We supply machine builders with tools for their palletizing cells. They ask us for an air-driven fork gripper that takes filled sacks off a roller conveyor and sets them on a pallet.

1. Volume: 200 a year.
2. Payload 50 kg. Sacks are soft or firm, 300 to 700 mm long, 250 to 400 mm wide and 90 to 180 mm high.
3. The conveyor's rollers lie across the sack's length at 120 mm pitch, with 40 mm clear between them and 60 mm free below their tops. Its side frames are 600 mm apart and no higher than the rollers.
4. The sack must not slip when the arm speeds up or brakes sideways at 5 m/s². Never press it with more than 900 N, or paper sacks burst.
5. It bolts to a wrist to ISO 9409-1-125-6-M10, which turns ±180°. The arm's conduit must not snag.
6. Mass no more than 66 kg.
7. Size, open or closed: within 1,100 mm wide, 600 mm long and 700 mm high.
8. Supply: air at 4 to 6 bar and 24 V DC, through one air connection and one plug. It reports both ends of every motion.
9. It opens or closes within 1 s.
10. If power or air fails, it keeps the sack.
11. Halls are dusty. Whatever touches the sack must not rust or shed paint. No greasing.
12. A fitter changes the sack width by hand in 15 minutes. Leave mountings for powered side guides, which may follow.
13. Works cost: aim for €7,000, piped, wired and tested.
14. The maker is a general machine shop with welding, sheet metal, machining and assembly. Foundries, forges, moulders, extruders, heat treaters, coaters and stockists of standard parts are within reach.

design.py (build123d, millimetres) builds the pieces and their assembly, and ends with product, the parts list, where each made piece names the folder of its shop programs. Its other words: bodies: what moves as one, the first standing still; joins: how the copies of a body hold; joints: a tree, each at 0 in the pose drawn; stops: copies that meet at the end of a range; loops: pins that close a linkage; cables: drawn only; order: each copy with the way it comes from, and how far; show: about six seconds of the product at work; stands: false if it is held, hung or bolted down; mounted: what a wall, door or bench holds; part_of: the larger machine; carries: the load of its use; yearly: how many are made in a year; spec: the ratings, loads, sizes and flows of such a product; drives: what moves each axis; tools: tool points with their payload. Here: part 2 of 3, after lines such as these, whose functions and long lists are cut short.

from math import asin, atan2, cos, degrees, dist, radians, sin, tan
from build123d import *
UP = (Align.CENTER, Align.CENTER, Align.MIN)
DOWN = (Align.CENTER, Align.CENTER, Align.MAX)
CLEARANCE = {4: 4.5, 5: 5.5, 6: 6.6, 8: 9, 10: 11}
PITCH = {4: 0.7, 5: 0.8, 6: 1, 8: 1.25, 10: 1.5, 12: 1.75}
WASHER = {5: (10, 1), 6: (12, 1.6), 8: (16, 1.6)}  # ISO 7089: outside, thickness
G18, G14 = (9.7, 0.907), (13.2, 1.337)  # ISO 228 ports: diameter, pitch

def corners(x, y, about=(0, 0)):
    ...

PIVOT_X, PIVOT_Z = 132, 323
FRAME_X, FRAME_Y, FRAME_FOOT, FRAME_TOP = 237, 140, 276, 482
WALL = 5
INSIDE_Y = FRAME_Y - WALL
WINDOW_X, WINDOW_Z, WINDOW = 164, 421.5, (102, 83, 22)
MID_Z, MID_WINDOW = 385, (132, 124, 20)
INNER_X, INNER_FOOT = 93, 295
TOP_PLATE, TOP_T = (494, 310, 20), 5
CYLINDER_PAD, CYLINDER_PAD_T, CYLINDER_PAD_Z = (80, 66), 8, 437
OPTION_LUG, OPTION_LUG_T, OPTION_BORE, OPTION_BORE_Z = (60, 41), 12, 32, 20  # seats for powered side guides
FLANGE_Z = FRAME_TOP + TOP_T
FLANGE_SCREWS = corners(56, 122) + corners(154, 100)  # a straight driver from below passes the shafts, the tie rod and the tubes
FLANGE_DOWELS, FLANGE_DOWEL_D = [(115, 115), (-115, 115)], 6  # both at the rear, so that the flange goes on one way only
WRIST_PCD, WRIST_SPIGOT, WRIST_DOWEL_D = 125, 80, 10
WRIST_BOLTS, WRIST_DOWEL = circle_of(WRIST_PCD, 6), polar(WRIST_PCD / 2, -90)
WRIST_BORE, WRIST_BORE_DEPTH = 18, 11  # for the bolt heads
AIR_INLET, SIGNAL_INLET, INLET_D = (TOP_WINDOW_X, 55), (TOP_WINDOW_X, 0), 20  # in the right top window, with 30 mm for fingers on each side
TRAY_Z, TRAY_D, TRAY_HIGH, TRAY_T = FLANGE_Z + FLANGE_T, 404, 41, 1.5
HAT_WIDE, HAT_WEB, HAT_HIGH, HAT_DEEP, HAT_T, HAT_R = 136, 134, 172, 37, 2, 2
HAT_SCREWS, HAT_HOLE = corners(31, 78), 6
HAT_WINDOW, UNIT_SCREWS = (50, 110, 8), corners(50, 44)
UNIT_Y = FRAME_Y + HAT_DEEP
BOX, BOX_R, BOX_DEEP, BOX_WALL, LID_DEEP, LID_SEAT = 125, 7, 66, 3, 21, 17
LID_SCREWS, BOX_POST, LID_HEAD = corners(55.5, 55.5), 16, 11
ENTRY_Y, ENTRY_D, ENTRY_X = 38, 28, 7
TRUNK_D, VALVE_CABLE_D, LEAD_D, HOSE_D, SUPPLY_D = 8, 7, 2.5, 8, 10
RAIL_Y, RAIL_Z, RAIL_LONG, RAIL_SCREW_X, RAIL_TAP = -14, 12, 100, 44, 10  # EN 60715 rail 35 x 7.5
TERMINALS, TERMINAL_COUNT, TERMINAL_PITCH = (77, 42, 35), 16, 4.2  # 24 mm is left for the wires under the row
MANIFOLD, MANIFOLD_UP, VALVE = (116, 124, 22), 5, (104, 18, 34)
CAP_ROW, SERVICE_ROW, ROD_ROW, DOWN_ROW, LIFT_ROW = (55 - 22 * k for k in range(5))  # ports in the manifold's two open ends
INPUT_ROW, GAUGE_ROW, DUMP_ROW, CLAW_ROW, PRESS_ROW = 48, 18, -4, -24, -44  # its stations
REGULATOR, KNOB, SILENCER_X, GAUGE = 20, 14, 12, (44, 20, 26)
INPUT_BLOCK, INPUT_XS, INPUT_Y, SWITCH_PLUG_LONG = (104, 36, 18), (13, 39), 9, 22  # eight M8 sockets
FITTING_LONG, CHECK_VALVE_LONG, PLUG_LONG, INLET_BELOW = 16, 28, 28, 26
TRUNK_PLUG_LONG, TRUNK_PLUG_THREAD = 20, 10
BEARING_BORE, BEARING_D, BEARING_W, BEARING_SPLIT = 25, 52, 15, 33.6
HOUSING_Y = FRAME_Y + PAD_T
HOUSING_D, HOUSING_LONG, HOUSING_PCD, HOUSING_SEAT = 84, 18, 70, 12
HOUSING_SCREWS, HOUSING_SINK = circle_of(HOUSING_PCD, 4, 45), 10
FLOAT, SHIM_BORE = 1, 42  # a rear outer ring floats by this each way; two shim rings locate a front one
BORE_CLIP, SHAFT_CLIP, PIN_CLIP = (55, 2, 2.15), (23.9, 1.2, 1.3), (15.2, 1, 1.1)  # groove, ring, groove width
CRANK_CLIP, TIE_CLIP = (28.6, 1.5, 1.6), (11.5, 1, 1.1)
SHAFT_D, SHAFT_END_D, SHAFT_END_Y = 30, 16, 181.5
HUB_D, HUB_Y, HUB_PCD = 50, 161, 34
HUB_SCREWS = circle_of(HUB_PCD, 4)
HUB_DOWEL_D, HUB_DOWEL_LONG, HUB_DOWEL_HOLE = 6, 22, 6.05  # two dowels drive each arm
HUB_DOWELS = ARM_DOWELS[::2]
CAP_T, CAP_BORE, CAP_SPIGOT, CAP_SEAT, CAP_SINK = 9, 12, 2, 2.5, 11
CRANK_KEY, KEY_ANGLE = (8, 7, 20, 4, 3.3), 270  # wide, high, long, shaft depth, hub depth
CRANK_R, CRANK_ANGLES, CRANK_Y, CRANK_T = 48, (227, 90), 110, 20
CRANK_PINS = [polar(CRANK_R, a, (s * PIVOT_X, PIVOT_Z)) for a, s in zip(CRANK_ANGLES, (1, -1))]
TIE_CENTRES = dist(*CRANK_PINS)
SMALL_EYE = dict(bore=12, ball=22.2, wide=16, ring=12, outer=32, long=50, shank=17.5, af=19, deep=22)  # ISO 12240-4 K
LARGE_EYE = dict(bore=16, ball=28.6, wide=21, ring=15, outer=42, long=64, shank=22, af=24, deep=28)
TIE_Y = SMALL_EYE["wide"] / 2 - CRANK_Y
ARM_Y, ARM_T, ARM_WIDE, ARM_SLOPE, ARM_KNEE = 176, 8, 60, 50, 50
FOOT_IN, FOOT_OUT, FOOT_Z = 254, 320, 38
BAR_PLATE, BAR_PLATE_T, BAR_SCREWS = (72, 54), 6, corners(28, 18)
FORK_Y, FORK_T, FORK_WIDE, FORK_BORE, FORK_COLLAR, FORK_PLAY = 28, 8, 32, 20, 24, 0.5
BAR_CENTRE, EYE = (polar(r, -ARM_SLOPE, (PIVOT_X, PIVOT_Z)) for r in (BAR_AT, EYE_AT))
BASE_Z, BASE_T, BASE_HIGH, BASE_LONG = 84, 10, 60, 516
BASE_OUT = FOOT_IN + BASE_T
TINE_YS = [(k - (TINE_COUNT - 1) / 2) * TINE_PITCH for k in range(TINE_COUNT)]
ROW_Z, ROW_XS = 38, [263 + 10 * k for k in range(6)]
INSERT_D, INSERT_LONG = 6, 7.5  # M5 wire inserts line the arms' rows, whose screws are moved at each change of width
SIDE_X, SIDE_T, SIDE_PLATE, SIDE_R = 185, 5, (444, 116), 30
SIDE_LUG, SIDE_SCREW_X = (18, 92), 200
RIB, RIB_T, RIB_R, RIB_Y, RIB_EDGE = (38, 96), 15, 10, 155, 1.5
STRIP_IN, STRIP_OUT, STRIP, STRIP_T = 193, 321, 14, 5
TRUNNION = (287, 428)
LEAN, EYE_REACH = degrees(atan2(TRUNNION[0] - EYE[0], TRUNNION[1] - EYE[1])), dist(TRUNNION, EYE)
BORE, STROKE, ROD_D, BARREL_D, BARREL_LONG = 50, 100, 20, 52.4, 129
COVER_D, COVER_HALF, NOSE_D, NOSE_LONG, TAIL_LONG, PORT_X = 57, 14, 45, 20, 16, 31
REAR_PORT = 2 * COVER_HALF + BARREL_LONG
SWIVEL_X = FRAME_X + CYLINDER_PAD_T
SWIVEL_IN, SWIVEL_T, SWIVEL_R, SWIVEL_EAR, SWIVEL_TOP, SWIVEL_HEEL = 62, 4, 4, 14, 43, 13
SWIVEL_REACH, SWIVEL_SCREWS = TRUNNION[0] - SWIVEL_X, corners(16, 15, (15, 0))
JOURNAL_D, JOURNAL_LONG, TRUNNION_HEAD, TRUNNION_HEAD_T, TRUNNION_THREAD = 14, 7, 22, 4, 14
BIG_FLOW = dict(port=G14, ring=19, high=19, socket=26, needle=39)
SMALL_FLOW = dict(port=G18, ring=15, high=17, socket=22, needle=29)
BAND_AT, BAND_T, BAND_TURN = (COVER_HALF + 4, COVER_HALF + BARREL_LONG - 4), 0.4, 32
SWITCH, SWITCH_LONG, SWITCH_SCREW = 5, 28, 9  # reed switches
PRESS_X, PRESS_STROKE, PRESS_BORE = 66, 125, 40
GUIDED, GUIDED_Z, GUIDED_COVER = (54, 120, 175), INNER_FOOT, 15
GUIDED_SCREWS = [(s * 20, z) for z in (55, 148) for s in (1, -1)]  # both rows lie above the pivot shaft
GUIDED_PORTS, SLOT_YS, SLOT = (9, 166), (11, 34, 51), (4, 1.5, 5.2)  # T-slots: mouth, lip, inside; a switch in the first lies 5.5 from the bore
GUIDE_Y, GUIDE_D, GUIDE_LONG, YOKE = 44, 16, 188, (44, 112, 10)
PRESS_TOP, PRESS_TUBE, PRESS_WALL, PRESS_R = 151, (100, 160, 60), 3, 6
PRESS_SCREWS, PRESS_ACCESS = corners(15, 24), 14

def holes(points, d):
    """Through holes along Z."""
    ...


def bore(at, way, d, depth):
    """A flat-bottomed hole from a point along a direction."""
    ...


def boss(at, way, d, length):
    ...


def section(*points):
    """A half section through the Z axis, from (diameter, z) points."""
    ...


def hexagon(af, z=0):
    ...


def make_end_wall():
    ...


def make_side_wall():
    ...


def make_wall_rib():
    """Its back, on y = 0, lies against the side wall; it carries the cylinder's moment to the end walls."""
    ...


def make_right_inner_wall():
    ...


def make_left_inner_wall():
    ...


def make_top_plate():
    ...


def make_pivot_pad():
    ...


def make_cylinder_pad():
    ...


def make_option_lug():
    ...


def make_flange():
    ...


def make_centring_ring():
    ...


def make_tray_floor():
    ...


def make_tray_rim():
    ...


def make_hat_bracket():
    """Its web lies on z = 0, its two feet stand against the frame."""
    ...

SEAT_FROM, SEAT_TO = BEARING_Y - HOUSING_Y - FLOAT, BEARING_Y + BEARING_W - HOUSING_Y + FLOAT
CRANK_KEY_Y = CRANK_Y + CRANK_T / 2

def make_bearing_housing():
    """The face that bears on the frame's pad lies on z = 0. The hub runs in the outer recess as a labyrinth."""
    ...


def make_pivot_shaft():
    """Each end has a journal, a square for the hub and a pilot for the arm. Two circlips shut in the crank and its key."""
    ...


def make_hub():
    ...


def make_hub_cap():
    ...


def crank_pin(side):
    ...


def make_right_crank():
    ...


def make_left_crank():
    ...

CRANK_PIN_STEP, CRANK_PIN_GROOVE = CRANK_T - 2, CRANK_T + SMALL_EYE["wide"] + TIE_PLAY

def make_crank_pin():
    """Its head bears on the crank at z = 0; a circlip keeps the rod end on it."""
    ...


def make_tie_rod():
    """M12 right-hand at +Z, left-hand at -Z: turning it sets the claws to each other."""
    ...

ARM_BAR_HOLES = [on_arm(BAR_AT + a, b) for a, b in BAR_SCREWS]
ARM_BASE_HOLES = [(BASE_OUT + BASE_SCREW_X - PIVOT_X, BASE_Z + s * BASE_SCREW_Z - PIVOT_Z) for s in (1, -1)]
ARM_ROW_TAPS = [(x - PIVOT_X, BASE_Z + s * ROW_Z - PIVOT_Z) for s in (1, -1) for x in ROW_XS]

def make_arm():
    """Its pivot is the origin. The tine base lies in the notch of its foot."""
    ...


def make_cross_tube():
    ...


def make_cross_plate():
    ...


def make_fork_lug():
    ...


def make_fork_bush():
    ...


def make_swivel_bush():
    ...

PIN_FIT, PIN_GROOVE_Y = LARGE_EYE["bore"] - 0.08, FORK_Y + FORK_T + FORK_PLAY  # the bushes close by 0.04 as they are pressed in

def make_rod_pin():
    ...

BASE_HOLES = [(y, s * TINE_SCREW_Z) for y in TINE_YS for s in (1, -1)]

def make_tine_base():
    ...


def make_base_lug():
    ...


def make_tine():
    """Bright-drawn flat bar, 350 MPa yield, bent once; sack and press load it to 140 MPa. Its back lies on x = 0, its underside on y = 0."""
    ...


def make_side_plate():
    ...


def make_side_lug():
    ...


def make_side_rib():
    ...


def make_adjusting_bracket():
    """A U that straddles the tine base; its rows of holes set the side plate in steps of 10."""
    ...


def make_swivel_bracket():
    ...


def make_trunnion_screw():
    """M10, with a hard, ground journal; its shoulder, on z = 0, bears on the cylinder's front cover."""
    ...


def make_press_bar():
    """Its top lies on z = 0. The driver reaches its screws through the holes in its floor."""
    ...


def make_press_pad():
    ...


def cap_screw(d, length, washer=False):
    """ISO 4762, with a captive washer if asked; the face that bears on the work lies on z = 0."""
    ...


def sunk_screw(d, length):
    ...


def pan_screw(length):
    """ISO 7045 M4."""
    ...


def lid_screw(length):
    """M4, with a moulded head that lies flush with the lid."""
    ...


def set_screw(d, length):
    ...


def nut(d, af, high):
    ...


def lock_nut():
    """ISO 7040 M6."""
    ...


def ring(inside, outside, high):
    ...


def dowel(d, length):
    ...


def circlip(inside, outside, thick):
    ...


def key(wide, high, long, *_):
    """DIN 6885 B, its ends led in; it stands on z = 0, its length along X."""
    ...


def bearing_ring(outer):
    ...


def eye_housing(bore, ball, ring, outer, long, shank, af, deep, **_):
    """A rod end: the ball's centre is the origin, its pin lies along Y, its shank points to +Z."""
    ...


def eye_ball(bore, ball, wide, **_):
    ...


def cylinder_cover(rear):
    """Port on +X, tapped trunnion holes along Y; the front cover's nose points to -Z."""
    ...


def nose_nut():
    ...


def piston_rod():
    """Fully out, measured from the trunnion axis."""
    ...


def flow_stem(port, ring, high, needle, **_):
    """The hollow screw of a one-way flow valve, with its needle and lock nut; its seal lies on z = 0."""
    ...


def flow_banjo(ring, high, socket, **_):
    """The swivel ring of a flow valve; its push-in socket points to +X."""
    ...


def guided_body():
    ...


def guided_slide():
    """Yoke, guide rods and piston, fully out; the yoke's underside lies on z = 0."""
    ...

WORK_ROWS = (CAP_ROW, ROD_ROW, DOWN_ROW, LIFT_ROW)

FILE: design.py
SERVICE_PORTS = {-1: G14, 1: (12, 1)}  # the air comes in at one end, the cable at the other
MANIFOLD_FOOT = MANIFOLD_UP - MANIFOLD[1] / 2
INPUT_SOCKETS = [p for x in INPUT_XS for p in corners(x, INPUT_Y)]


def end_port(end, row):
    """The mouth of a port in one end of the manifold, and the way in."""
    return (end * MANIFOLD[0] / 2, row, MANIFOLD[2] / 2), (-end, 0, 0)


def manifold():
    """Its back lies on z = 0. Each working gallery runs from end to end and feeds both sides; the press's station carries a regulator plate with a locking knob."""
    with BuildPart() as block:
        with Locations((0, MANIFOLD_UP)):
            Box(*MANIFOLD, align=UP)
        with Locations((0, PRESS_ROW, MANIFOLD[2])):
            Box(*VALVE[:2], REGULATOR, align=UP)
        boss((VALVE[0] / 2, PRESS_ROW, MANIFOLD[2] + REGULATOR / 2), (1, 0, 0), KNOB / 2, KNOB)
        boss(((VALVE[0] + KNOB) / 2, PRESS_ROW, MANIFOLD[2] + REGULATOR / 2), (1, 0, 0), KNOB, KNOB)
        for x, y in UNIT_SCREWS:
            bore((x, y, 0), (0, 0, 1), 5, 12)
        for row in WORK_ROWS:
            bore(*end_port(1, row), 5, MANIFOLD[0])
        for end, (d, _) in SERVICE_PORTS.items():
            bore(*end_port(end, SERVICE_ROW), d, 9)
            for row in WORK_ROWS:
                bore(*end_port(end, row), G18[0], 8)
            bore((end * SILENCER_X, MANIFOLD_FOOT, MANIFOLD[2] / 2), (0, 1, 0), G18[0], 8)
    return block.part


def solenoid_valve(ends):
    """A coil on each of the given ends. A valve with two has a release button between them, which vents both of its ports at once."""
    long, wide, high = VALVE
    with BuildPart() as valve:
        Box(long - 44, wide, high - 6, align=UP)
        with Locations(*[(s * (long / 2 - 11), 0, 0) for s in ends]):
            Box(22, wide, high, align=UP)
        chamfer(valve.edges().filter_by(Axis.X).group_by(Axis.Z)[-1], 1)
        for s in ends:
            boss((s * (long / 2 - 11), 0, high), (0, 0, 1), 5, 1)
        if len(ends) == 2:
            boss((0, 0, high - 6), (0, 0, 1), 12, 5)
    return valve.part


def pressure_switch():
    """Its display faces +Z."""
    with BuildPart() as switch:
        Box(*GAUGE, align=UP)
        chamfer(switch.edges().group_by(Axis.Z)[-1], 1)
        with Locations((0, 0, GAUGE[2])):
            Box(28, 12, 0.5, align=DOWN, mode=Mode.SUBTRACT)
    return switch.part


def input_block():
    with BuildPart() as block:
        Box(*INPUT_BLOCK, align=UP)
        chamfer(block.edges().group_by(Axis.Z)[-1], 1)
        for x, y in INPUT_SOCKETS:
            bore((x, y, INPUT_BLOCK[2]), (0, 0, -1), 8, 8)
    return block.part


def fitting(thread, af, long, inside):
    """A straight push-in fitting or plug; its thread points to -Z."""
    with BuildPart() as body:
        extrude(hexagon(af), 6)
        boss((0, 0, 0), (0, 0, -1), thread, 6)
        boss((0, 0, 6), (0, 0, 1), af - 0.5, long - 6)
        bore((0, 0, long), (0, 0, -1), inside + 0.2, long - 4)
        holes([(0, 0)], inside / 2)
    return body.part


def silencer():
    with BuildPart() as body:
        revolve(section((0, -6), (G18[0], -6), (G18[0], 0), (13, 0), (13, 5), (12, 5), (10, 24), (0, 24)), Axis.Z)
    return body.part


def bulkhead(line, neck, mouth, high):
    """A panel fitting with an M20 x 1.5 barrel; its collar lies on z = 0, and its tube or cable leaves toward -Z."""
    with BuildPart() as body:
        extrude(hexagon(24), 4)
        boss((0, 0, 4), (0, 0, 1), neck, high - 4)
        boss((0, 0, 0), (0, 0, -1), INLET_D, INLET_BELOW)
        bore((0, 0, high), (0, 0, -1), mouth, high - 2)
        bore((0, 0, -INLET_BELOW), (0, 0, 1), line + 0.2, 14)
        holes([(0, 0)], 6)
    return body.part


# ---------------------------------------------------------------- bought: electrics
def trunk_plug():
    """Its coupling ring screws on to the feed-through, whose end lies on z = 0."""
    with BuildPart() as plug:
        revolve(section((INLET_D, 0), (INLET_D, TRUNK_PLUG_THREAD), (25, TRUNK_PLUG_THREAD), (26, TRUNK_PLUG_THREAD - 1), (26, -4), (20, -6), (20, -14),
                        (14, -TRUNK_PLUG_LONG), (TRUNK_D, -TRUNK_PLUG_LONG), (TRUNK_D, 0)), Axis.Z)
    return plug.part


def switch_band():
    """A steel band round the barrel, with a loop on +Y for its switch."""
    with BuildPart() as band:
        with BuildSketch():
            for grow, mode in ((BAND_T, Mode.ADD), (0, Mode.SUBTRACT)):
                Circle(BARREL_D / 2 + grow, mode=mode)
                Rectangle(SWITCH + 2 * grow, BARREL_D / 2 + SWITCH + grow, align=(Align.CENTER, Align.MIN), mode=mode)
        extrude(amount=2.5, both=True)
    return band.part


def reed_switch(screwed):
    """Its lead leaves toward +Z; the one for a slot has a tapped hole along X for its clamping screw."""
    with BuildPart() as switch:
        Box(SWITCH, SWITCH, SWITCH_LONG)
        if screwed:
            bore((SWITCH / 2, 0, -SWITCH_SCREW), (-1, 0, 0), 3, SWITCH)
    return switch.part


def enclosure(lid):
    """Box and lid each stand on z = 0; the posts for the lid screws stand out at the corners."""
    deep = LID_DEEP if lid else BOX_DEEP
    with BuildPart() as shell:
        with BuildSketch():
            RectangleRounded(BOX, BOX, BOX_R)
        extrude(amount=deep)
        fillet(shell.edges().group_by(Axis.Z)[-1 if lid else 0], 2.5)
        chamfer(shell.edges().group_by(Axis.Z)[0 if lid else -1], 0.6)
        for x, y in LID_SCREWS:
            boss((x, y, 0), (0, 0, 1), BOX_POST, deep)
        with BuildSketch(Plane.XY.offset(0 if lid else BOX_WALL)):
            RectangleRounded(BOX - 2 * BOX_WALL, BOX - 2 * BOX_WALL, BOX_R - BOX_WALL)
            with Locations(*LID_SCREWS):
                Circle(BOX_POST / 2, mode=Mode.SUBTRACT)
        extrude(amount=deep - BOX_WALL, mode=Mode.SUBTRACT)
        if lid:
            with Locations(*[(x, y, deep) for x, y in LID_SCREWS]):
                CounterBoreHole(CLEARANCE[4] / 2, LID_HEAD / 2, deep - LID_SEAT)
        else:
            holes([(0, ENTRY_Y)], ENTRY_D)
            for x, y in LID_SCREWS:
                bore((x, y, deep), (0, 0, -1), 4, 12)
            for x, y in UNIT_SCREWS:
                boss((x, y, 0), (0, 0, 1), 11, 13)
                bore((x, y, 0), (0, 0, 1), 5, 11)
            for s in (1, -1):
                boss((s * RAIL_SCREW_X, RAIL_Y, 0), (0, 0, 1), 10, RAIL_Z)
                bore((s * RAIL_SCREW_X, RAIL_Y, RAIL_Z), (0, 0, -1), 4, RAIL_TAP)
    return shell.part


def entry_plate():
    """A rubber membrane that grips and seals each cable, drawn stretched as it is fitted; its groove sits in the box's back."""
    with BuildPart() as plate:
        revolve(section((0, -2), (ENTRY_D + 6, -2), (ENTRY_D + 6, 0), (ENTRY_D, 0), (ENTRY_D, BOX_WALL), (ENTRY_D + 1.6, BOX_WALL), (ENTRY_D - 1, BOX_WALL + 2), (0, BOX_WALL + 2)), Axis.Z)
        holes([(ENTRY_X, 0)], TRUNK_D)
        holes([(-ENTRY_X, 0)], VALVE_CABLE_D)
    return plate.part


def terminal_rail():
    half = [(13.5, 0), (13.5, 6.5), (17.5, 6.5), (17.5, 7.5), (12.5, 7.5), (12.5, 1)]
    with BuildPart() as rail:
        with BuildSketch(Plane.YZ):
            Polygon(*half, *[(-y, z) for y, z in reversed(half)], align=None)
        extrude(amount=RAIL_LONG / 2, both=True)
        holes([(RAIL_SCREW_X, 0), (-RAIL_SCREW_X, 0)], CLEARANCE[4])
    return rail.part


def terminal_block():
    """A row of feed-through terminals between two end stops, hooked over the rail, whose top lies on z = 0."""
    long, wide, high = TERMINALS
    half = [(17.5, 0), (17.5, -1), (16.9, -1), (17.7, -3), (wide / 2, -3), (wide / 2, high - 4), (wide / 2 - 6, high)]
    with BuildPart() as block:
        with BuildSketch(Plane.YZ):
            Polygon(*half, *[(-y, z) for y, z in reversed(half)], align=None)
        extrude(amount=long / 2, both=True)
        with Locations((0, 0, high)):
            with GridLocations(TERMINAL_PITCH, 18, TERMINAL_COUNT, 2):
                Cylinder(1.5, 3, align=DOWN, mode=Mode.SUBTRACT)
    return block.part


# ---------------------------------------------------------------- places; the right side's copies come first
def facing(at, way, x_dir=None):
    return Location(Plane(at, x_dir=x_dir or ((0, 1, 0) if way[0] else (1, 0, 0)), z_dir=way))


def heading(angle):
    return (cos(radians(angle)), 0, sin(radians(angle)))


def at_ends(points, y, angle=0, about=(0, 0)):
    """Places on the front and on the rear at (x, z) points, each with its Z outward."""
    return [facing((about[0] + x, s * y, about[1] + z), (0, s, 0), heading(angle)) for s in (-1, 1) for x, z in points]


def plates(x, y, z, thick, angle=0):
    """Places for a flat piece at the front and at the rear, its inner face y from the middle."""
    return [facing((x, face, z), (0, -1, 0), heading(angle)) for face in (-y, y + thick)]


def both(places):
    return [side * at for side in (Location(), Rot(0, 0, 180)) for at in places]


def on(places, points, z=0, flip=False):
    return [at * Location((x, y, z), (180 * flip, 0, 0)) for at in places for x, y in points]


PIVOT, CENTRE = (PIVOT_X, PIVOT_Z), [(0, 0)]
FLANGE_AT, TRAY_AT = [Pos(0, 0, FLANGE_Z)], [Pos(0, 0, TRAY_Z)]
HATS = [facing((0, s * UNIT_Y, MID_Z), (0, -s, 0)) for s in (-1, 1)]
BOX_AT, VALVES_AT = [facing((0, -UNIT_Y, MID_Z), (0, -1, 0))], [facing((0, UNIT_Y, MID_Z), (0, 1, 0), (-1, 0, 0))]
SHAFTS = [facing((s * PIVOT_X, 0, PIVOT_Z), (0, -1, 0), heading(KEY_ANGLE)) for s in (1, -1)]
CRANKS = on(SHAFTS, CENTRE, CRANK_Y)
PINS = [at * Location((*crank_pin(side), CRANK_T), (180, 0, 0)) for side, at in enumerate(CRANKS)]
HOUSINGS, HUBS, CAPS = (both(at_ends([PIVOT], y)) for y in (HOUSING_Y, HUB_Y, ARM_Y + ARM_T))
LOCATING = [at for at in HOUSINGS if at.position.Y < 0]
TIE = facing(((CRANK_PINS[0][0] + CRANK_PINS[1][0]) / 2, TIE_Y, (CRANK_PINS[0][1] + CRANK_PINS[1][1]) / 2),
             (CRANK_PINS[0][0] - CRANK_PINS[1][0], 0, CRANK_PINS[0][1] - CRANK_PINS[1][1]), (0, 1, 0)) * Rot(0, 0, 90)
TIE_EYES = [TIE * Rot(0, turn, 0) * Pos(0, 0, -TIE_CENTRES / 2) for turn in (180, 0)]
SWIVELS = both([facing((SWIVEL_X, 0, TRUNNION[1]), (1, 0, 0), (0, 0, 1))])
BARRELS = both([Location((TRUNNION[0], 0, TRUNNION[1]), (0, LEAN, 0))])
BIG_FLOWS = [at * facing((PORT_X, 0, z), (1, 0, 0), (0, 0, way)) for at in BARRELS for z, way in ((0, 1), (REAR_PORT, -1))]
GUIDES = [Pos(s * PRESS_X, 0, GUIDED_Z) for s in (1, -1)]
SMALL_FLOWS = [at * facing((0, GUIDED[1] / 2, z), (0, 1, 0), way) for at in GUIDES for z, way in zip(GUIDED_PORTS, ((0, 0, 1), (0, 0, -1)))]
PRESSES = [Pos(s * PRESS_X, 0, PRESS_TOP) for s in (1, -1)]
RAIL_AT = on(BOX_AT, [(0, RAIL_Y)], RAIL_Z)
INPUTS_AT = on(VALVES_AT, [(0, INPUT_ROW)], MANIFOLD[2])
OUTWARD = ((1, 0, 0), (0, 1, 0))
BANDS = [at * Rot(0, 0, turn) * Location((0, 0, z), (0, tilt, 0)) for at, turn in zip(BARRELS, (-BAND_TURN, 180 + BAND_TURN)) for z, tilt in zip(BAND_AT, (0, 180))]
SLOT_X = PRESS_X - GUIDED[0] / 2 + SLOT[1] + SWITCH / 2
SLOT_SWITCHES = [facing((s * SLOT_X, SLOT_YS[0], GUIDED_Z + (GUIDED[2] - way * PRESS_STROKE) / 2), (0, 0, way), (-s, 0, 0)) for s in (1, -1) for way in (1, -1)]


def on_ends(ends, rows):
    """Places in the manifold's ports, each with its Z outward."""
    return [VALVES_AT[0] * facing(end_port(end, row)[0], (end, 0, 0), (0, 0, 1)) for end in ends for row in rows]


AT = {
    "Top plate": [Pos(0, 0, FRAME_TOP)],
    "End wall": plates(0, INSIDE_Y, PIVOT_Z, WALL),
    "Side wall": both([facing((FRAME_X - WALL, 0, FRAME_FOOT), *OUTWARD)]),
    "Wall rib": both([facing((FRAME_X - WALL, 0, CYLINDER_PAD_Z - CYLINDER_PAD[1] / 2 - WALL), (0, 0, 1), (0, 1, 0))]),
    "Right inner wall": [facing((INNER_X, 0, INNER_FOOT), *OUTWARD)],
    "Left inner wall": [facing((-INNER_X - WALL, 0, INNER_FOOT), *OUTWARD)],
    "Pivot pad": both(at_ends([PIVOT], FRAME_Y)),
    "Cylinder pad": both([facing((FRAME_X, 0, CYLINDER_PAD_Z), *OUTWARD)]),
    "Option lug": both(plates(WINDOW_X, INSIDE_Y - OPTION_LUG_T, FRAME_TOP, OPTION_LUG_T)),
    "Flange": FLANGE_AT,
    "Flange screw": on(FLANGE_AT, FLANGE_SCREWS, -TOP_T, True),
    "Flange dowel": on(FLANGE_AT, FLANGE_DOWELS, 10, True),
    "Centring ring": TRAY_AT,
    "Wrist dowel": on(TRAY_AT, [WRIST_DOWEL], -14),
    "Wrist bolt": on(FLANGE_AT, WRIST_BOLTS, WRIST_BORE_DEPTH, True),
    "Wrist nut": on(TRAY_AT, WRIST_BOLTS, TRAY_T),
    "Tray floor": TRAY_AT,
    "Tray rim": TRAY_AT,
    "Air inlet": on(TRAY_AT, [AIR_INLET], TRAY_T),
    "Signal socket": on(TRAY_AT, [SIGNAL_INLET], TRAY_T),
    "Trunk plug": on(TRAY_AT, [SIGNAL_INLET], TRAY_T - INLET_BELOW),
    "Inlet nut": on(TRAY_AT, [AIR_INLET, SIGNAL_INLET], 0, True),
    "Hat bracket": HATS,
    "Hat screw": on(HATS, HAT_SCREWS, HAT_DEEP - HAT_T, True),
    "Unit screw": on(HATS, UNIT_SCREWS, HAT_T),
    "Terminal box": BOX_AT,
    "Box lid": on(BOX_AT, CENTRE, BOX_DEEP),
    "Lid screw": on(BOX_AT, LID_SCREWS, BOX_DEEP + LID_SEAT),
    "Cable entry": on(BOX_AT, [(0, ENTRY_Y)]),
    "Terminal rail": RAIL_AT,
    "Rail screw": on(RAIL_AT, [(RAIL_SCREW_X, 0), (-RAIL_SCREW_X, 0)], 1),
    "Terminal block": on(RAIL_AT, CENTRE, 7.5),
    "Valve manifold": VALVES_AT,
    "Solenoid valve": on(VALVES_AT, [(0, CLAW_ROW)], MANIFOLD[2]) + on(VALVES_AT, [(0, PRESS_ROW)], MANIFOLD[2] + REGULATOR),
    "Dump valve": on(VALVES_AT, [(0, DUMP_ROW)], MANIFOLD[2]),
    "Pressure switch": on(VALVES_AT, [(0, GAUGE_ROW)], MANIFOLD[2]),
    "Input block": INPUTS_AT,
    "Switch plug": on(INPUTS_AT, INPUT_SOCKETS, INPUT_BLOCK[2]),
    "Push-in fitting": on_ends((-1, 1), WORK_ROWS),
    "Check valve": on_ends([-1], [SERVICE_ROW]),
    "Valve plug": on_ends([1], [SERVICE_ROW]),
    "Silencer": [VALVES_AT[0] * facing((s * SILENCER_X, MANIFOLD_FOOT, MANIFOLD[2] / 2), (0, -1, 0)) for s in (1, -1)],
    "Bearing housing": HOUSINGS,
    "Housing screw": on(HOUSINGS, HOUSING_SCREWS, HOUSING_SEAT),
    "Bearing outer ring": on(HOUSINGS, CENTRE, SEAT_FROM + FLOAT),
    "Bearing inner ring": on(HOUSINGS, CENTRE, SEAT_FROM + FLOAT),
    "Locating ring": [at * Pos(0, 0, z) for at in LOCATING for z in (SEAT_TO - FLOAT, SEAT_FROM)],
    "Housing circlip": on(HOUSINGS, CENTRE, SEAT_FROM - BORE_CLIP[1]),
    "Shaft circlip": on(HOUSINGS, CENTRE, SEAT_TO - FLOAT),
    "Pivot shaft": SHAFTS,
    "Crank key": [at * facing((SHAFT_D / 2 - CRANK_KEY[3], 0, CRANK_KEY_Y), (1, 0, 0), (0, 0, 1)) for at in SHAFTS],
    "Right crank": CRANKS[:1],
    "Left crank": CRANKS[1:],
    "Crank set screw": [at * facing((SHAFT_D / 2 - CRANK_KEY[3] + CRANK_KEY[1] + 8, 0, CRANK_KEY_Y), (1, 0, 0)) for at in SHAFTS],
    "Crank circlip": [at * Location((0, 0, z), (0, 0, 180)) for at in CRANKS for z in (-CRANK_CLIP[1], CRANK_T)],
    "Crank pin": PINS,
    "Tie circlip": on(PINS, CENTRE, CRANK_PIN_GROOVE),
    "Tie ball": [facing((x, TIE_Y, z), (0, 1, 0)) for x, z in CRANK_PINS],
    "Tie rod": [TIE],
    "Tie eye": TIE_EYES[:1],
    "Left-hand tie eye": TIE_EYES[1:],
    "Tie nut": on(TIE_EYES[:1], CENTRE, SMALL_EYE["long"]),
    "Left-hand tie nut": on(TIE_EYES[1:], CENTRE, SMALL_EYE["long"]),
    "Hub": HUBS,
    "Hub dowel": on(HUBS, HUB_DOWELS),
    "Hub cap": CAPS,
    "Hub screw": on(CAPS, HUB_SCREWS, CAP_SEAT),
    "Arm": both(plates(PIVOT_X, ARM_Y, PIVOT_Z, ARM_T)),
    "Thread insert": both(at_ends(ARM_ROW_TAPS, ARM_Y + (ARM_T - INSERT_LONG) / 2, about=PIVOT)),
    "Cross tube": both([facing((BAR_CENTRE[0], 0, BAR_CENTRE[1]), (0, -1, 0), heading(-ARM_SLOPE))]),
    "Cross plate": both(at_ends([BAR_CENTRE], ARM_Y - BAR_PLATE_T, -ARM_SLOPE)),
    "Cross bar screw": both(at_ends(ARM_BAR_HOLES, ARM_Y + ARM_T, about=PIVOT)),
    "Fork lug": both(at_ends([EYE], FORK_Y, -ARM_SLOPE)),
    "Fork bush": both(at_ends([EYE], FORK_Y)),
    "Rod pin": both([facing((EYE[0], 0, EYE[1]), (0, -1, 0))]),
    "Pin circlip": both(at_ends([EYE], PIN_GROOVE_Y)),
    "Rod ball": both([facing((EYE[0], 0, EYE[1]), (0, -1, 0))]),
    "Tine base": both([facing((FOOT_IN, 0, BASE_Z), *OUTWARD)]),
    "Base lug": both(at_ends([(BASE_OUT, BASE_Z)], ARM_Y - ARM_T)),
    "Base screw": both(at_ends(ARM_BASE_HOLES, ARM_Y + ARM_T, about=PIVOT)),
    "Tine": both([facing((FOOT_IN, y, 0), (0, -1, 0)) for y in TINE_YS]),
    "Tine screw": both([facing((BASE_OUT, y, BASE_Z + z), (1, 0, 0)) for y, z in BASE_HOLES]),
    "Side plate": [facing((s * SIDE_X, 0, BASE_Z), (s, 0, 0)) for s in (1, -1)],
    "Side lug": both(at_ends([(SIDE_X + SIDE_T, BASE_Z)], ARM_Y)),
    "Side rib": both(at_ends([(SIDE_X, BASE_Z)], RIB_Y)),
    "Adjusting bracket": both(at_ends([(STRIP_IN, BASE_Z)], ARM_Y + ARM_T)),
    "Adjusting screw": both(at_ends([(x, BASE_Z + s * ROW_Z) for x in (SIDE_SCREW_X, ROW_XS[0], ROW_XS[-1]) for s in (1, -1)], ARM_Y + ARM_T + STRIP_T)),
    "Swivel bracket": SWIVELS,
    "Swivel screw": on(SWIVELS, SWIVEL_SCREWS, SWIVEL_T),
    "Swivel bush": both(at_ends([TRUNNION], SWIVEL_IN / 2)),
    "Trunnion screw": both(at_ends([TRUNNION], COVER_D / 2)),
    "Cylinder front cover": BARRELS,
    "Cylinder barrel": on(BARRELS, CENTRE, COVER_HALF),
    "Cylinder rear cover": on(BARRELS, CENTRE, REAR_PORT),
    "Cylinder nose nut": on(BARRELS, CENTRE, -COVER_HALF - NOSE_LONG),
    "Piston rod": BARRELS,
    "Rod nut": on(BARRELS, CENTRE, LARGE_EYE["long"] - EYE_REACH),
    "Rod eye": on(BARRELS, CENTRE, -EYE_REACH),
    "Claw flow valve": BIG_FLOWS,
    "Claw flow valve ring": BIG_FLOWS,
    "Switch band": BANDS,
    "Claw reed switch": on(BANDS, [(0, (BARREL_D + SWITCH) / 2)], SWITCH_LONG / 2 - 3),
    "Press cylinder": GUIDES,
    "Press cylinder screw": both([facing((INNER_X + WALL, y, GUIDED_Z + z), (1, 0, 0)) for y, z in GUIDED_SCREWS]),
    "Press slide": PRESSES,
    "Press flow valve": SMALL_FLOWS,
    "Press flow valve ring": SMALL_FLOWS,
    "Press reed switch": SLOT_SWITCHES,
    "Switch screw": [at * facing((SWITCH / 2 - 0.3, 0, -SWITCH_SCREW), (1, 0, 0)) for at in SLOT_SWITCHES],
    "Press bar": PRESSES,
    "Press pad": on(PRESSES, CENTRE, -PRESS_TUBE[2], True),
    "Press bar screw": on(PRESSES, PRESS_SCREWS, -PRESS_WALL, True),
    "Press bar nut": on(PRESSES, PRESS_SCREWS, YOKE[2]),
}


def copies(name, piece):
    return [at * piece for at in AT[name]]


if __name__ == "__main__":
    assembly = Compound(children=[
        *copies("Top plate", make_top_plate()),  # Top plate
        *copies("End wall", make_end_wall()),  # End wall
        *copies("Side wall", make_side_wall()),  # Side wall
        *copies("Wall rib", make_wall_rib()),  # Wall rib
        *copies("Right inner wall", make_right_inner_wall()),  # Right inner wall
        *copies("Left inner wall", make_left_inner_wall()),  # Left inner wall
        *copies("Pivot pad", make_pivot_pad()),  # Pivot pad
        *copies("Cylinder pad", make_cylinder_pad()),  # Cylinder pad
        *copies("Option lug", make_option_lug()),  # Option lug
        *copies("Flange", make_flange()),  # Flange
        *copies("Flange screw", cap_screw(8, 25, True)),  # Flange screw
        *copies("Flange dowel", dowel(FLANGE_DOWEL_D, 16)),  # Flange dowel
        *copies("Centring ring", make_centring_ring()),  # Centring ring
        *copies("Wrist dowel", dowel(WRIST_DOWEL_D, 24)),  # Wrist dowel
        *copies("Wrist bolt", cap_screw(10, 25)),  # Wrist bolt
        *copies("Wrist nut", nut(10, 16, 5)),  # Wrist nut
        *copies("Tray floor", make_tray_floor()),  # Tray floor
        *copies("Tray rim", make_tray_rim()),  # Tray rim
        *copies("Air inlet", bulkhead(SUPPLY_D, 19, SUPPLY_D + 0.2, 14)),  # Air inlet
        *copies("Signal socket", bulkhead(TRUNK_D, 23, 19, 16)),  # Signal socket
        *copies("Trunk plug", trunk_plug()),  # Trunk plug
        *copies("Inlet nut", nut(INLET_D, 24, 5)),  # Inlet nut
        *copies("Hat bracket", make_hat_bracket()),  # Hat bracket
        *copies("Hat screw", cap_screw(5, 8, True)),  # Hat screw
        *copies("Unit screw", cap_screw(5, 12)),  # Unit screw
        *copies("Terminal box", enclosure(False)),  # Terminal box
        *copies("Box lid", enclosure(True)),  # Box lid
        *copies("Lid screw", lid_screw(25)),  # Lid screw
        *copies("Cable entry", entry_plate()),  # Cable entry
        *copies("Terminal rail", terminal_rail()),  # Terminal rail
        *copies("Rail screw", pan_screw(10)),  # Rail screw
        *copies("Terminal block", terminal_block()),  # Terminal block
        *copies("Valve manifold", manifold()),  # Valve manifold
        *copies("Solenoid valve", solenoid_valve((1, -1))),  # Solenoid valve
        *copies("Dump valve", solenoid_valve((1,))),  # Dump valve
        *copies("Pressure switch", pressure_switch()),  # Pressure switch
        *copies("Input block", input_block()),  # Input block
        *copies("Switch plug", fitting(8, 9, SWITCH_PLUG_LONG, LEAD_D)),  # Switch plug
        *copies("Push-in fitting", fitting(G18[0], 13, FITTING_LONG, HOSE_D)),  # Push-in fitting
        *copies("Check valve", fitting(G14[0], 17, CHECK_VALVE_LONG, SUPPLY_D)),  # Check valve
        *copies("Valve plug", fitting(12, 15, PLUG_LONG, VALVE_CABLE_D)),  # Valve plug
        *copies("Silencer", silencer()),  # Silencer
        *copies("Bearing housing", make_bearing_housing()),  # Bearing housing
        *copies("Housing screw", cap_screw(5, 20)),  # Housing screw
        *copies("Bearing outer ring", bearing_ring(True)),  # Bearing outer ring
        *copies("Bearing inner ring", bearing_ring(False)),  # Bearing inner ring
        *copies("Locating ring", ring(SHIM_BORE, BEARING_D - 0.2, FLOAT)),  # Locating ring
        *copies("Housing circlip", circlip(47, *BORE_CLIP[:2])),  # Housing circlip
        *copies("Shaft circlip", circlip(SHAFT_CLIP[0], 30, SHAFT_CLIP[1])),  # Shaft circlip
        *copies("Pivot shaft", make_pivot_shaft()),  # Pivot shaft
        *copies("Crank key", key(*CRANK_KEY)),  # Crank key
        *copies("Right crank", make_right_crank()),  # Right crank
        *copies("Left crank", make_left_crank()),  # Left crank
        *copies("Crank set screw", set_screw(6, 8)),  # Crank set screw
        *copies("Crank circlip", circlip(CRANK_CLIP[0], 36, CRANK_CLIP[1])),  # Crank circlip
        *copies("Crank pin", make_crank_pin()),  # Crank pin
        *copies("Tie circlip", circlip(TIE_CLIP[0], 16, TIE_CLIP[1])),  # Tie circlip
        *copies("Tie ball", eye_ball(**SMALL_EYE)),  # Tie ball
        *copies("Tie rod", make_tie_rod()),  # Tie rod
        *copies("Tie eye", eye_housing(**SMALL_EYE)),  # Tie eye
        *copies("Left-hand tie eye", eye_housing(**SMALL_EYE)),  # Left-hand tie eye
        *copies("Tie nut", nut(12, 18, 6)),  # Tie nut
        *copies("Left-hand tie nut", nut(12, 18, 6)),  # Left-hand tie nut
        *copies("Hub", make_hub()),  # Hub
        *copies("Hub dowel", dowel(HUB_DOWEL_D, HUB_DOWEL_LONG)),  # Hub dowel
        *copies("Hub cap", make_hub_cap()),  # Hub cap
        *copies("Hub screw", cap_screw(6, 20)),  # Hub screw
        *copies("Arm", make_arm()),  # Arm
        *copies("Thread insert", ring(5, INSERT_D, INSERT_LONG)),  # Thread insert
        *copies("Cross tube", make_cross_tube()),  # Cross tube
        *copies("Cross plate", make_cross_plate()),  # Cross plate
        *copies("Cross bar screw", cap_screw(6, 16, True)),  # Cross bar screw
        *copies("Fork lug", make_fork_lug()),  # Fork lug
        *copies("Fork bush", make_fork_bush()),  # Fork bush
        *copies("Rod pin", make_rod_pin()),  # Rod pin
        *copies("Pin circlip", circlip(PIN_CLIP[0], 21, PIN_CLIP[1])),  # Pin circlip
        *copies("Rod ball", eye_ball(**LARGE_EYE)),  # Rod ball
        *copies("Tine base", make_tine_base()),  # Tine base
        *copies("Base lug", make_base_lug()),  # Base lug
        *copies("Base screw", cap_screw(6, 25, True)),  # Base screw
        *copies("Tine", make_tine()),  # Tine
        *copies("Tine screw", sunk_screw(6, 20)),  # Tine screw
        *copies("Side plate", make_side_plate()),  # Side plate
        *copies("Side lug", make_side_lug()),  # Side lug
        *copies("Side rib", make_side_rib()),  # Side rib
        *copies("Adjusting bracket", make_adjusting_bracket()),  # Adjusting bracket
        *copies("Adjusting screw", cap_screw(5, 12, True)),  # Adjusting screw
        *copies("Swivel bracket", make_swivel_bracket()),  # Swivel bracket
        *copies("Swivel screw", cap_screw(6, 12, True)),  # Swivel screw
        *copies("Swivel bush", make_swivel_bush()),  # Swivel bush
        *copies("Trunnion screw", make_trunnion_screw()),  # Trunnion screw
        *copies("Cylinder front cover", cylinder_cover(False)),  # Cylinder front cover
        *copies("Cylinder barrel", ring(BORE, BARREL_D, BARREL_LONG)),  # Cylinder barrel
        *copies("Cylinder rear cover", cylinder_cover(True)),  # Cylinder rear cover
        *copies("Cylinder nose nut", nose_nut()),  # Cylinder nose nut
        *copies("Piston rod", piston_rod()),  # Piston rod
        *copies("Rod nut", nut(16, 24, 8)),  # Rod nut
        *copies("Rod eye", eye_housing(**LARGE_EYE)),  # Rod eye
        *copies("Claw flow valve", flow_stem(**BIG_FLOW)),  # Claw flow valve
        *copies("Claw flow valve ring", flow_banjo(**BIG_FLOW)),  # Claw flow valve ring
        *copies("Switch band", switch_band()),  # Switch band
        *copies("Claw reed switch", reed_switch(False)),  # Claw reed switch
        *copies("Press cylinder", guided_body()),  # Press cylinder
        *copies("Press cylinder screw", cap_screw(8, 16)),  # Press cylinder screw
        *copies("Press slide", guided_slide()),  # Press slide
        *copies("Press flow valve", flow_stem(**SMALL_FLOW)),  # Press flow valve
        *copies("Press flow valve ring", flow_banjo(**SMALL_FLOW)),  # Press flow valve ring
        *copies("Press reed switch", reed_switch(True)),  # Press reed switch
        *copies("Switch screw", set_screw(3, 5)),  # Switch screw
        *copies("Press bar", make_press_bar()),  # Press bar
        *copies("Press pad", make_press_pad()),  # Press pad
        *copies("Press bar screw", cap_screw(6, 20)),  # Press bar screw
        *copies("Press bar nut", lock_nut()),  # Press bar nut
    ])


# ---------------------------------------------------------------- the product
SIDES = (("right", 0, 1), ("left", 1, -1))

def of(*names, part=0, parts=1):
    """The copies of these pieces, or the same share of each."""
    return [f"{n}-{k + 1}" for n in names for k in range(part * len(AT[n]) // parts, (part + 1) * len(AT[n]) // parts)]


def side_of(side, *names):
    return of(*names, part=side, parts=2)


def xyz(vector):
    return [round(v, 3) for v in vector]


def made(name, material, finish):
    return {name: {"folder": name.lower().replace(" ", "_"), "material": material, "finish": finish}}


def bought(name, what, finish="stainless steel", material=None, grams=None, threads=(), **more):
    given = {"bought": what, "finish": finish, "material": material, "grams": grams, "threads": list(threads), **more}
    return {name: {k: v for k, v in given.items() if v}}


def thread(male, size, start, way, length):
    d, pitch = size if isinstance(size, tuple) else (size, PITCH[size])
    return {"male": male, "d": d, "pitch": pitch, "from": list(start), "to": [a + b * length for a, b in zip(start, way)]}


def stud(size, length):
    return [thread(True, size, (0, 0, 0), (0, 0, -1), length)]


def tapped(size, points, depth, z=0, way=1):
    return [thread(False, size, (x, y, z), (0, 0, way), depth) for x, y in points]


def washer_screw(name, d, length):
    return bought(name, f"socket cap screw M{d}x{length} with captive washer, ISO 10644, A2", material="stainless steel 304", threads=stud(d, length - WASHER[d][1]))


def put(copy_names, travel, way=(0, 0, 1), own=True):
    """One step for each direction: along each copy's own axis, or along the product's."""
    steps = {}
    for copy in copy_names:
        name, _, k = copy.rpartition("-")
        turn = Location((0, 0, 0), AT[name][int(k) - 1].orientation) if own else Location()
        steps.setdefault(tuple(xyz((turn * Pos(*way)).position)), []).append(copy)
    return [{"put": names, "from": list(direction), "travel": travel} for direction, names in steps.items()]


def first(*copy_names):
    return [{"put": list(copy_names)}]


def group(name, steps):
    return [{"group": name, "steps": steps}]


def fit(name, *path):
    return [{"put": ["@" + name], "path": [list(move) for move in path]}]


BACK, DOWNWARD = (0, 0, -1), dict(way=(0, 0, -1), own=False)
OFF_ARM = [xyz(120 * Vector(heading(90 - s * ARM_SLOPE))) for _, _, s in SIDES]
ORDER = [
    *first("Top plate-1"),
    *put(of("Option lug"), 50, **DOWNWARD), *put(of("Right inner wall", "Left inner wall"), 200, **DOWNWARD),
    *put(of("Side wall"), 220, **DOWNWARD), *put(of("Wall rib"), 130, **DOWNWARD), *put(of("End wall"), 220, **DOWNWARD), *put(of("Pivot pad", "Cylinder pad"), 20),
]
# One arm holds a crank behind the front wall; the other pushes the shaft in from the rear until its first circlip meets the crank.
for name, side, s in SIDES:
    ORDER += [
        *group(f"{name} press cylinder", [*first(*side_of(side, "Press cylinder", "Press slide")),
                                          *[{"put": of("Press flow valve", "Press flow valve ring", part=2 * side + k, parts=4), "from": [0, 1, 0], "travel": 12} for k in (0, 1)],
                                          *put(side_of(side, "Press reed switch"), 50, BACK), *put(side_of(side, "Switch screw"), 10)]),
        *fit(f"{name} press cylinder", (0, 0, -220)), *put(side_of(side, "Press cylinder screw"), 20),
        *group(f"{name} crank", [*first(f"{name.title()} crank-1"), *put(side_of(side, "Crank pin"), 45, BACK)]),
        *group(f"{name} shaft", [*first(*side_of(side, "Pivot shaft")), *put(side_of(side, "Crank circlip")[:1], 80), *put(side_of(side, "Crank key"), 10)]),
        *fit(f"{name} crank", (0, 0, -130)), *fit(f"{name} shaft", (0, 340, 0)), *put(side_of(side, "Crank circlip")[1:], 60), *put(side_of(side, "Crank set screw"), 15),
    ]
for k, at in enumerate(HOUSINGS):
    shims = of("Locating ring", part=k // 2, parts=2) if at in LOCATING else []
    ORDER += [
        *group(f"housing {k + 1}", [*first(f"Bearing housing-{k + 1}"), *put(shims[:1], 25, BACK), *put(of("Bearing outer ring", "Bearing inner ring", part=k, parts=4), 25, BACK),
                                    *put(shims[1:], 10, BACK), *put([f"Housing circlip-{k + 1}"], 10, BACK)]),
        *fit(f"housing {k + 1}", xyz(at.z_axis.direction * 50)), *put(of("Housing screw", part=k, parts=4), 25), *put([f"Shaft circlip-{k + 1}"], 30),
        *group(f"hub {k + 1}", [*first(f"Hub-{k + 1}"), *put(of("Hub dowel", part=k, parts=4), 20)]), *fit(f"hub {k + 1}", xyz(at.z_axis.direction * 25)),
    ]
ORDER += [
    *group("linkage", [*first("Tie rod-1"), *put(of("Tie nut", "Left-hand tie nut"), 30, BACK),
                       {"put": ["Tie eye-1", "Tie ball-1"], "from": xyz(TIE.z_axis.direction), "travel": 25},
                       {"put": ["Left-hand tie eye-1", "Tie ball-2"], "from": xyz(-TIE.z_axis.direction), "travel": 25}]),
    *fit("linkage", (0, 24, 0), (35, 0, 0), (0, 0, -130)), *put(of("Tie circlip"), 10),
    *put(["Arm-1", "Arm-4"], 15, (0, -1, 0), False), *put(["Arm-2", "Arm-3"], 15, (0, 1, 0), False), *put(of("Thread insert"), 15), *put(of("Hub cap"), 10), *put(of("Hub screw"), 25),
]
# The fork lugs are welded on, drilled and reamed in line before the cross plates, which would stand in the tools' way.
for name, side, s in SIDES:
    ORDER += [
        *group(f"{name} cross bar", [*first(*side_of(side, "Cross tube")), *put(side_of(side, "Fork lug"), 10, (-1, 0, 0)), *put(side_of(side, "Cross plate"), 10),
                                     *[{"put": [c], "path": [xyz(-9 * at.z_axis.direction), [0, 0, 50]]} for c, at in zip(side_of(side, "Fork bush"), AT["Fork bush"][2 * side:])]]),
        *fit(f"{name} cross bar", OFF_ARM[side]), *put(side_of(side, "Cross bar screw"), 20),
        *group(f"{name} tine row", [*first(*side_of(side, "Tine base")), *put(side_of(side, "Base lug"), 10, (s, 0, 0), False),
                                    *put(side_of(side, "Tine"), 10, (-1, 0, 0)), *put(side_of(side, "Tine screw"), 25)]),
        *fit(f"{name} tine row", (-32 * s, 0, 0), (0, -520, 0)), *put(side_of(side, "Base screw"), 30),
    ]
for name, side, s in SIDES:
    ORDER += [
        *group(f"{name} swivel", [*first(*side_of(side, "Swivel bracket")), *put(side_of(side, "Swivel bush"), 10, BACK)]),
        *fit(f"{name} swivel", (20 * s, 0, 0)), *put(side_of(side, "Swivel screw"), 15),
        *group(f"{name} cylinder", [*first(*side_of(side, "Cylinder front cover", "Cylinder barrel", "Cylinder rear cover", "Cylinder nose nut", "Piston rod")),
                                    *put(side_of(side, "Rod nut"), 35, BACK),
                                    {"put": side_of(side, "Rod eye", "Rod ball"), "from": xyz(-BARRELS[side].z_axis.direction), "travel": 25},
                                    *[put(of("Claw flow valve", "Claw flow valve ring", part=2 * side + k, parts=4), 12)[0] for k in (0, 1)],
                                    {"put": side_of(side, "Switch band"), "in_place": "opened"}, *put(side_of(side, "Claw reed switch"), 30)]),
        *fit(f"{name} cylinder", OFF_ARM[side]), *put(side_of(side, "Trunnion screw"), 25),
        {"put": side_of(side, "Rod pin"), "path": [[0, -90 * s, 0], OFF_ARM[side]]}, *put(side_of(side, "Pin circlip"), 10),
        *put(side_of(side, "Adjusting bracket"), 90, (-s, 0, 0), False),
        *group(f"{name} side plate", [*first(*side_of(side, "Side plate")), *put(side_of(side, "Side lug"), 10, (s, 0, 0), False), *put(side_of(side, "Side rib"), 10, (-s, 0, 0), False)]),
        *fit(f"{name} side plate", (-20 * s, 0, 0), (0, -500, 0)), *put(side_of(side, "Adjusting screw"), 20),
        *group(f"{name} press bar", [*first(*side_of(side, "Press bar")), *put(side_of(side, "Press pad"), 10)]),
        *fit(f"{name} press bar", (0, 0, -10), (0, -350, 0)), *put(side_of(side, "Press bar screw"), 70), *put(side_of(side, "Press bar nut"), 10),
    ]
ORDER += [
    *group("terminal box", [*first("Terminal box-1"), *put(of("Cable entry"), 10, BACK), *put(of("Terminal rail"), 65), *put(of("Rail screw"), 65), *put(of("Terminal block"), 60),
                            *put(["Hat bracket-1"], 10), *put(side_of(0, "Unit screw"), 15)]),
    *fit("terminal box", (0, -20, 0)), *put(side_of(0, "Hat screw"), 15),
    *group("valve terminal", [*first(*of("Valve manifold", "Solenoid valve", "Dump valve", "Pressure switch", "Input block")), *put(of("Push-in fitting", "Check valve", "Silencer"), 12),
                              *put(["Hat bracket-2"], 35), *put(side_of(1, "Unit screw"), 15)]),
    *fit("valve terminal", (0, 20, 0)), *put(side_of(1, "Hat screw"), 15),
    *put(of("Valve plug", "Switch plug"), 12), *put(of("Box lid"), 10), *put(of("Lid screw"), 30),
    *group("tray", [*first("Tray floor-1"), *put(of("Tray rim"), 10), *put(of("Air inlet", "Signal socket"), 30), *put(of("Inlet nut"), 30)]),
    *group("flange", [*first("Flange-1"), *put(of("Centring ring", "Wrist dowel"), 20), *put(of("Flange dowel"), 20), *fit("tray", (0, 0, 50)),
                      *put(of("Wrist bolt"), 30), *put(of("Wrist nut"), 20)]),
    *fit("flange", (0, 0, 30)),
    *[{"put": [screw], "path": [[0, 0, -250 if abs(x) < INNER_X else -75], [0, 2 * y, 0]]} for screw, (x, y) in zip(of("Flange screw"), FLANGE_SCREWS)],
    {"put": of("Trunk plug"), "path": [[0, 0, -60], [0, -200, 0]]},
]

# The frame's and cross bars' seams are MAG fillets of 4 mm leg, those in stainless steel and aluminium TIG; the beads are not drawn
# Screws in metal go in with medium thread locker, save those in the arms' screw-locking inserts; air threads with sealant; neither is listed as a join
# The bearings' outer rings are a push fit between lip and circlip. The cylinder covers come rolled into their barrel.
JOINS = [
    *[[wall, "Top plate-1", "weld"] for wall in of("End wall", "Side wall", "Right inner wall", "Left inner wall", "Option lug")],
    *[[wall, end, "weld"] for wall in of("Side wall", "Wall rib", "Right inner wall", "Left inner wall") for end in of("End wall")],
    *[[pad, f"End wall-{k}", "weld"] for pad, k in zip(of("Pivot pad"), (1, 2, 2, 1))],
    *[[a, b, "weld"] for a, b in zip(of("Cylinder pad", "Wall rib", "Tray rim"), of("Side wall", "Side wall", "Tray floor"))],
    *[[a, f"{whole}-{k // 2 + 1}", "weld"] for piece, whole in (("Cross plate", "Cross tube"), ("Fork lug", "Cross tube"), ("Base lug", "Tine base"), ("Side lug", "Side plate"), ("Side rib", "Side plate"))
      for k, a in enumerate(of(piece))],
    *[[a, "Flange-1", "press"] for a in of("Centring ring", "Wrist dowel", "Flange dowel")],
    *[[a, b, "press"] for a, b in zip(of("Fork bush", "Crank pin"), of("Fork lug", "Right crank", "Left crank"))],
    *[[a, b, "snap"] for a, b in zip(of("Housing circlip", "Tie circlip", "Cable entry", "Terminal block"), of("Bearing housing", "Crank pin", "Terminal box", "Terminal rail"))],
    *[[a, f"{whole}-{k // 2 + 1}", how] for piece, whole, how in (("Swivel bush", "Swivel bracket", "press"), ("Bearing inner ring", "Pivot shaft", "press"), ("Shaft circlip", "Pivot shaft", "snap"),
                                                                  ("Crank circlip", "Pivot shaft", "snap"), ("Hub dowel", "Hub", "press"), ("Pin circlip", "Rod pin", "snap"), ("Switch band", "Cylinder barrel", "clamp"))
      for k, a in enumerate(of(piece))],
    *[[a, b, "clamp"] for a, b in zip(of("Switch band"), of("Claw reed switch"))],
    *[[a, b, "crimp"] for a, b in zip(of("Cylinder front cover", "Cylinder rear cover"), of("Cylinder barrel") * 2)],
    *[[a, b, "glue"] for a, b in zip(of("Press pad"), of("Press bar"))],
]

CLAW_CYLINDER = "round pneumatic cylinder DSNU-50-100-PPV-A, double acting, bore 50, stroke 100, 10 bar"
PRESS_CYLINDER = "guided pneumatic cylinder DFM-40-125-P-A-GF, double acting, bore 40, stroke 125, 10 bar"
VALVE_TERMINAL = ("valve terminal 24 V: two 5/3 closed-centre solenoid valves with residual pressure release and a 3/2 spring-return dump valve, 1 W a coil; "
                  "pressure regulator, pressure switch with display, eight M8 inputs, multi-pole connection")
BEARING = "shielded ball bearing 6205-2Z, 25 x 52 x 15, greased for life"
TIE_ENDS = "rod end M12 female, ISO 12240-4 K, maintenance-free, right- and left-hand pair"
ENCLOSURE = "polycarbonate enclosure 125 x 125 x 87 with lid gasket, IP66, supplied with a 28 mm hole"
STEEL, STAINLESS, WHITE, DARK = "mild steel S235", "stainless steel 304", "white paint", "#2b2d2f paint"
COVER_THREADS = [thread(False, G14, (PORT_X, 0, 0), (-1, 0, 0), 9), *[thread(False, 10, (0, s * COVER_D / 2, 0), (0, -s, 0), TRUNNION_THREAD + 2) for s in (1, -1)]]
PIECES = {}
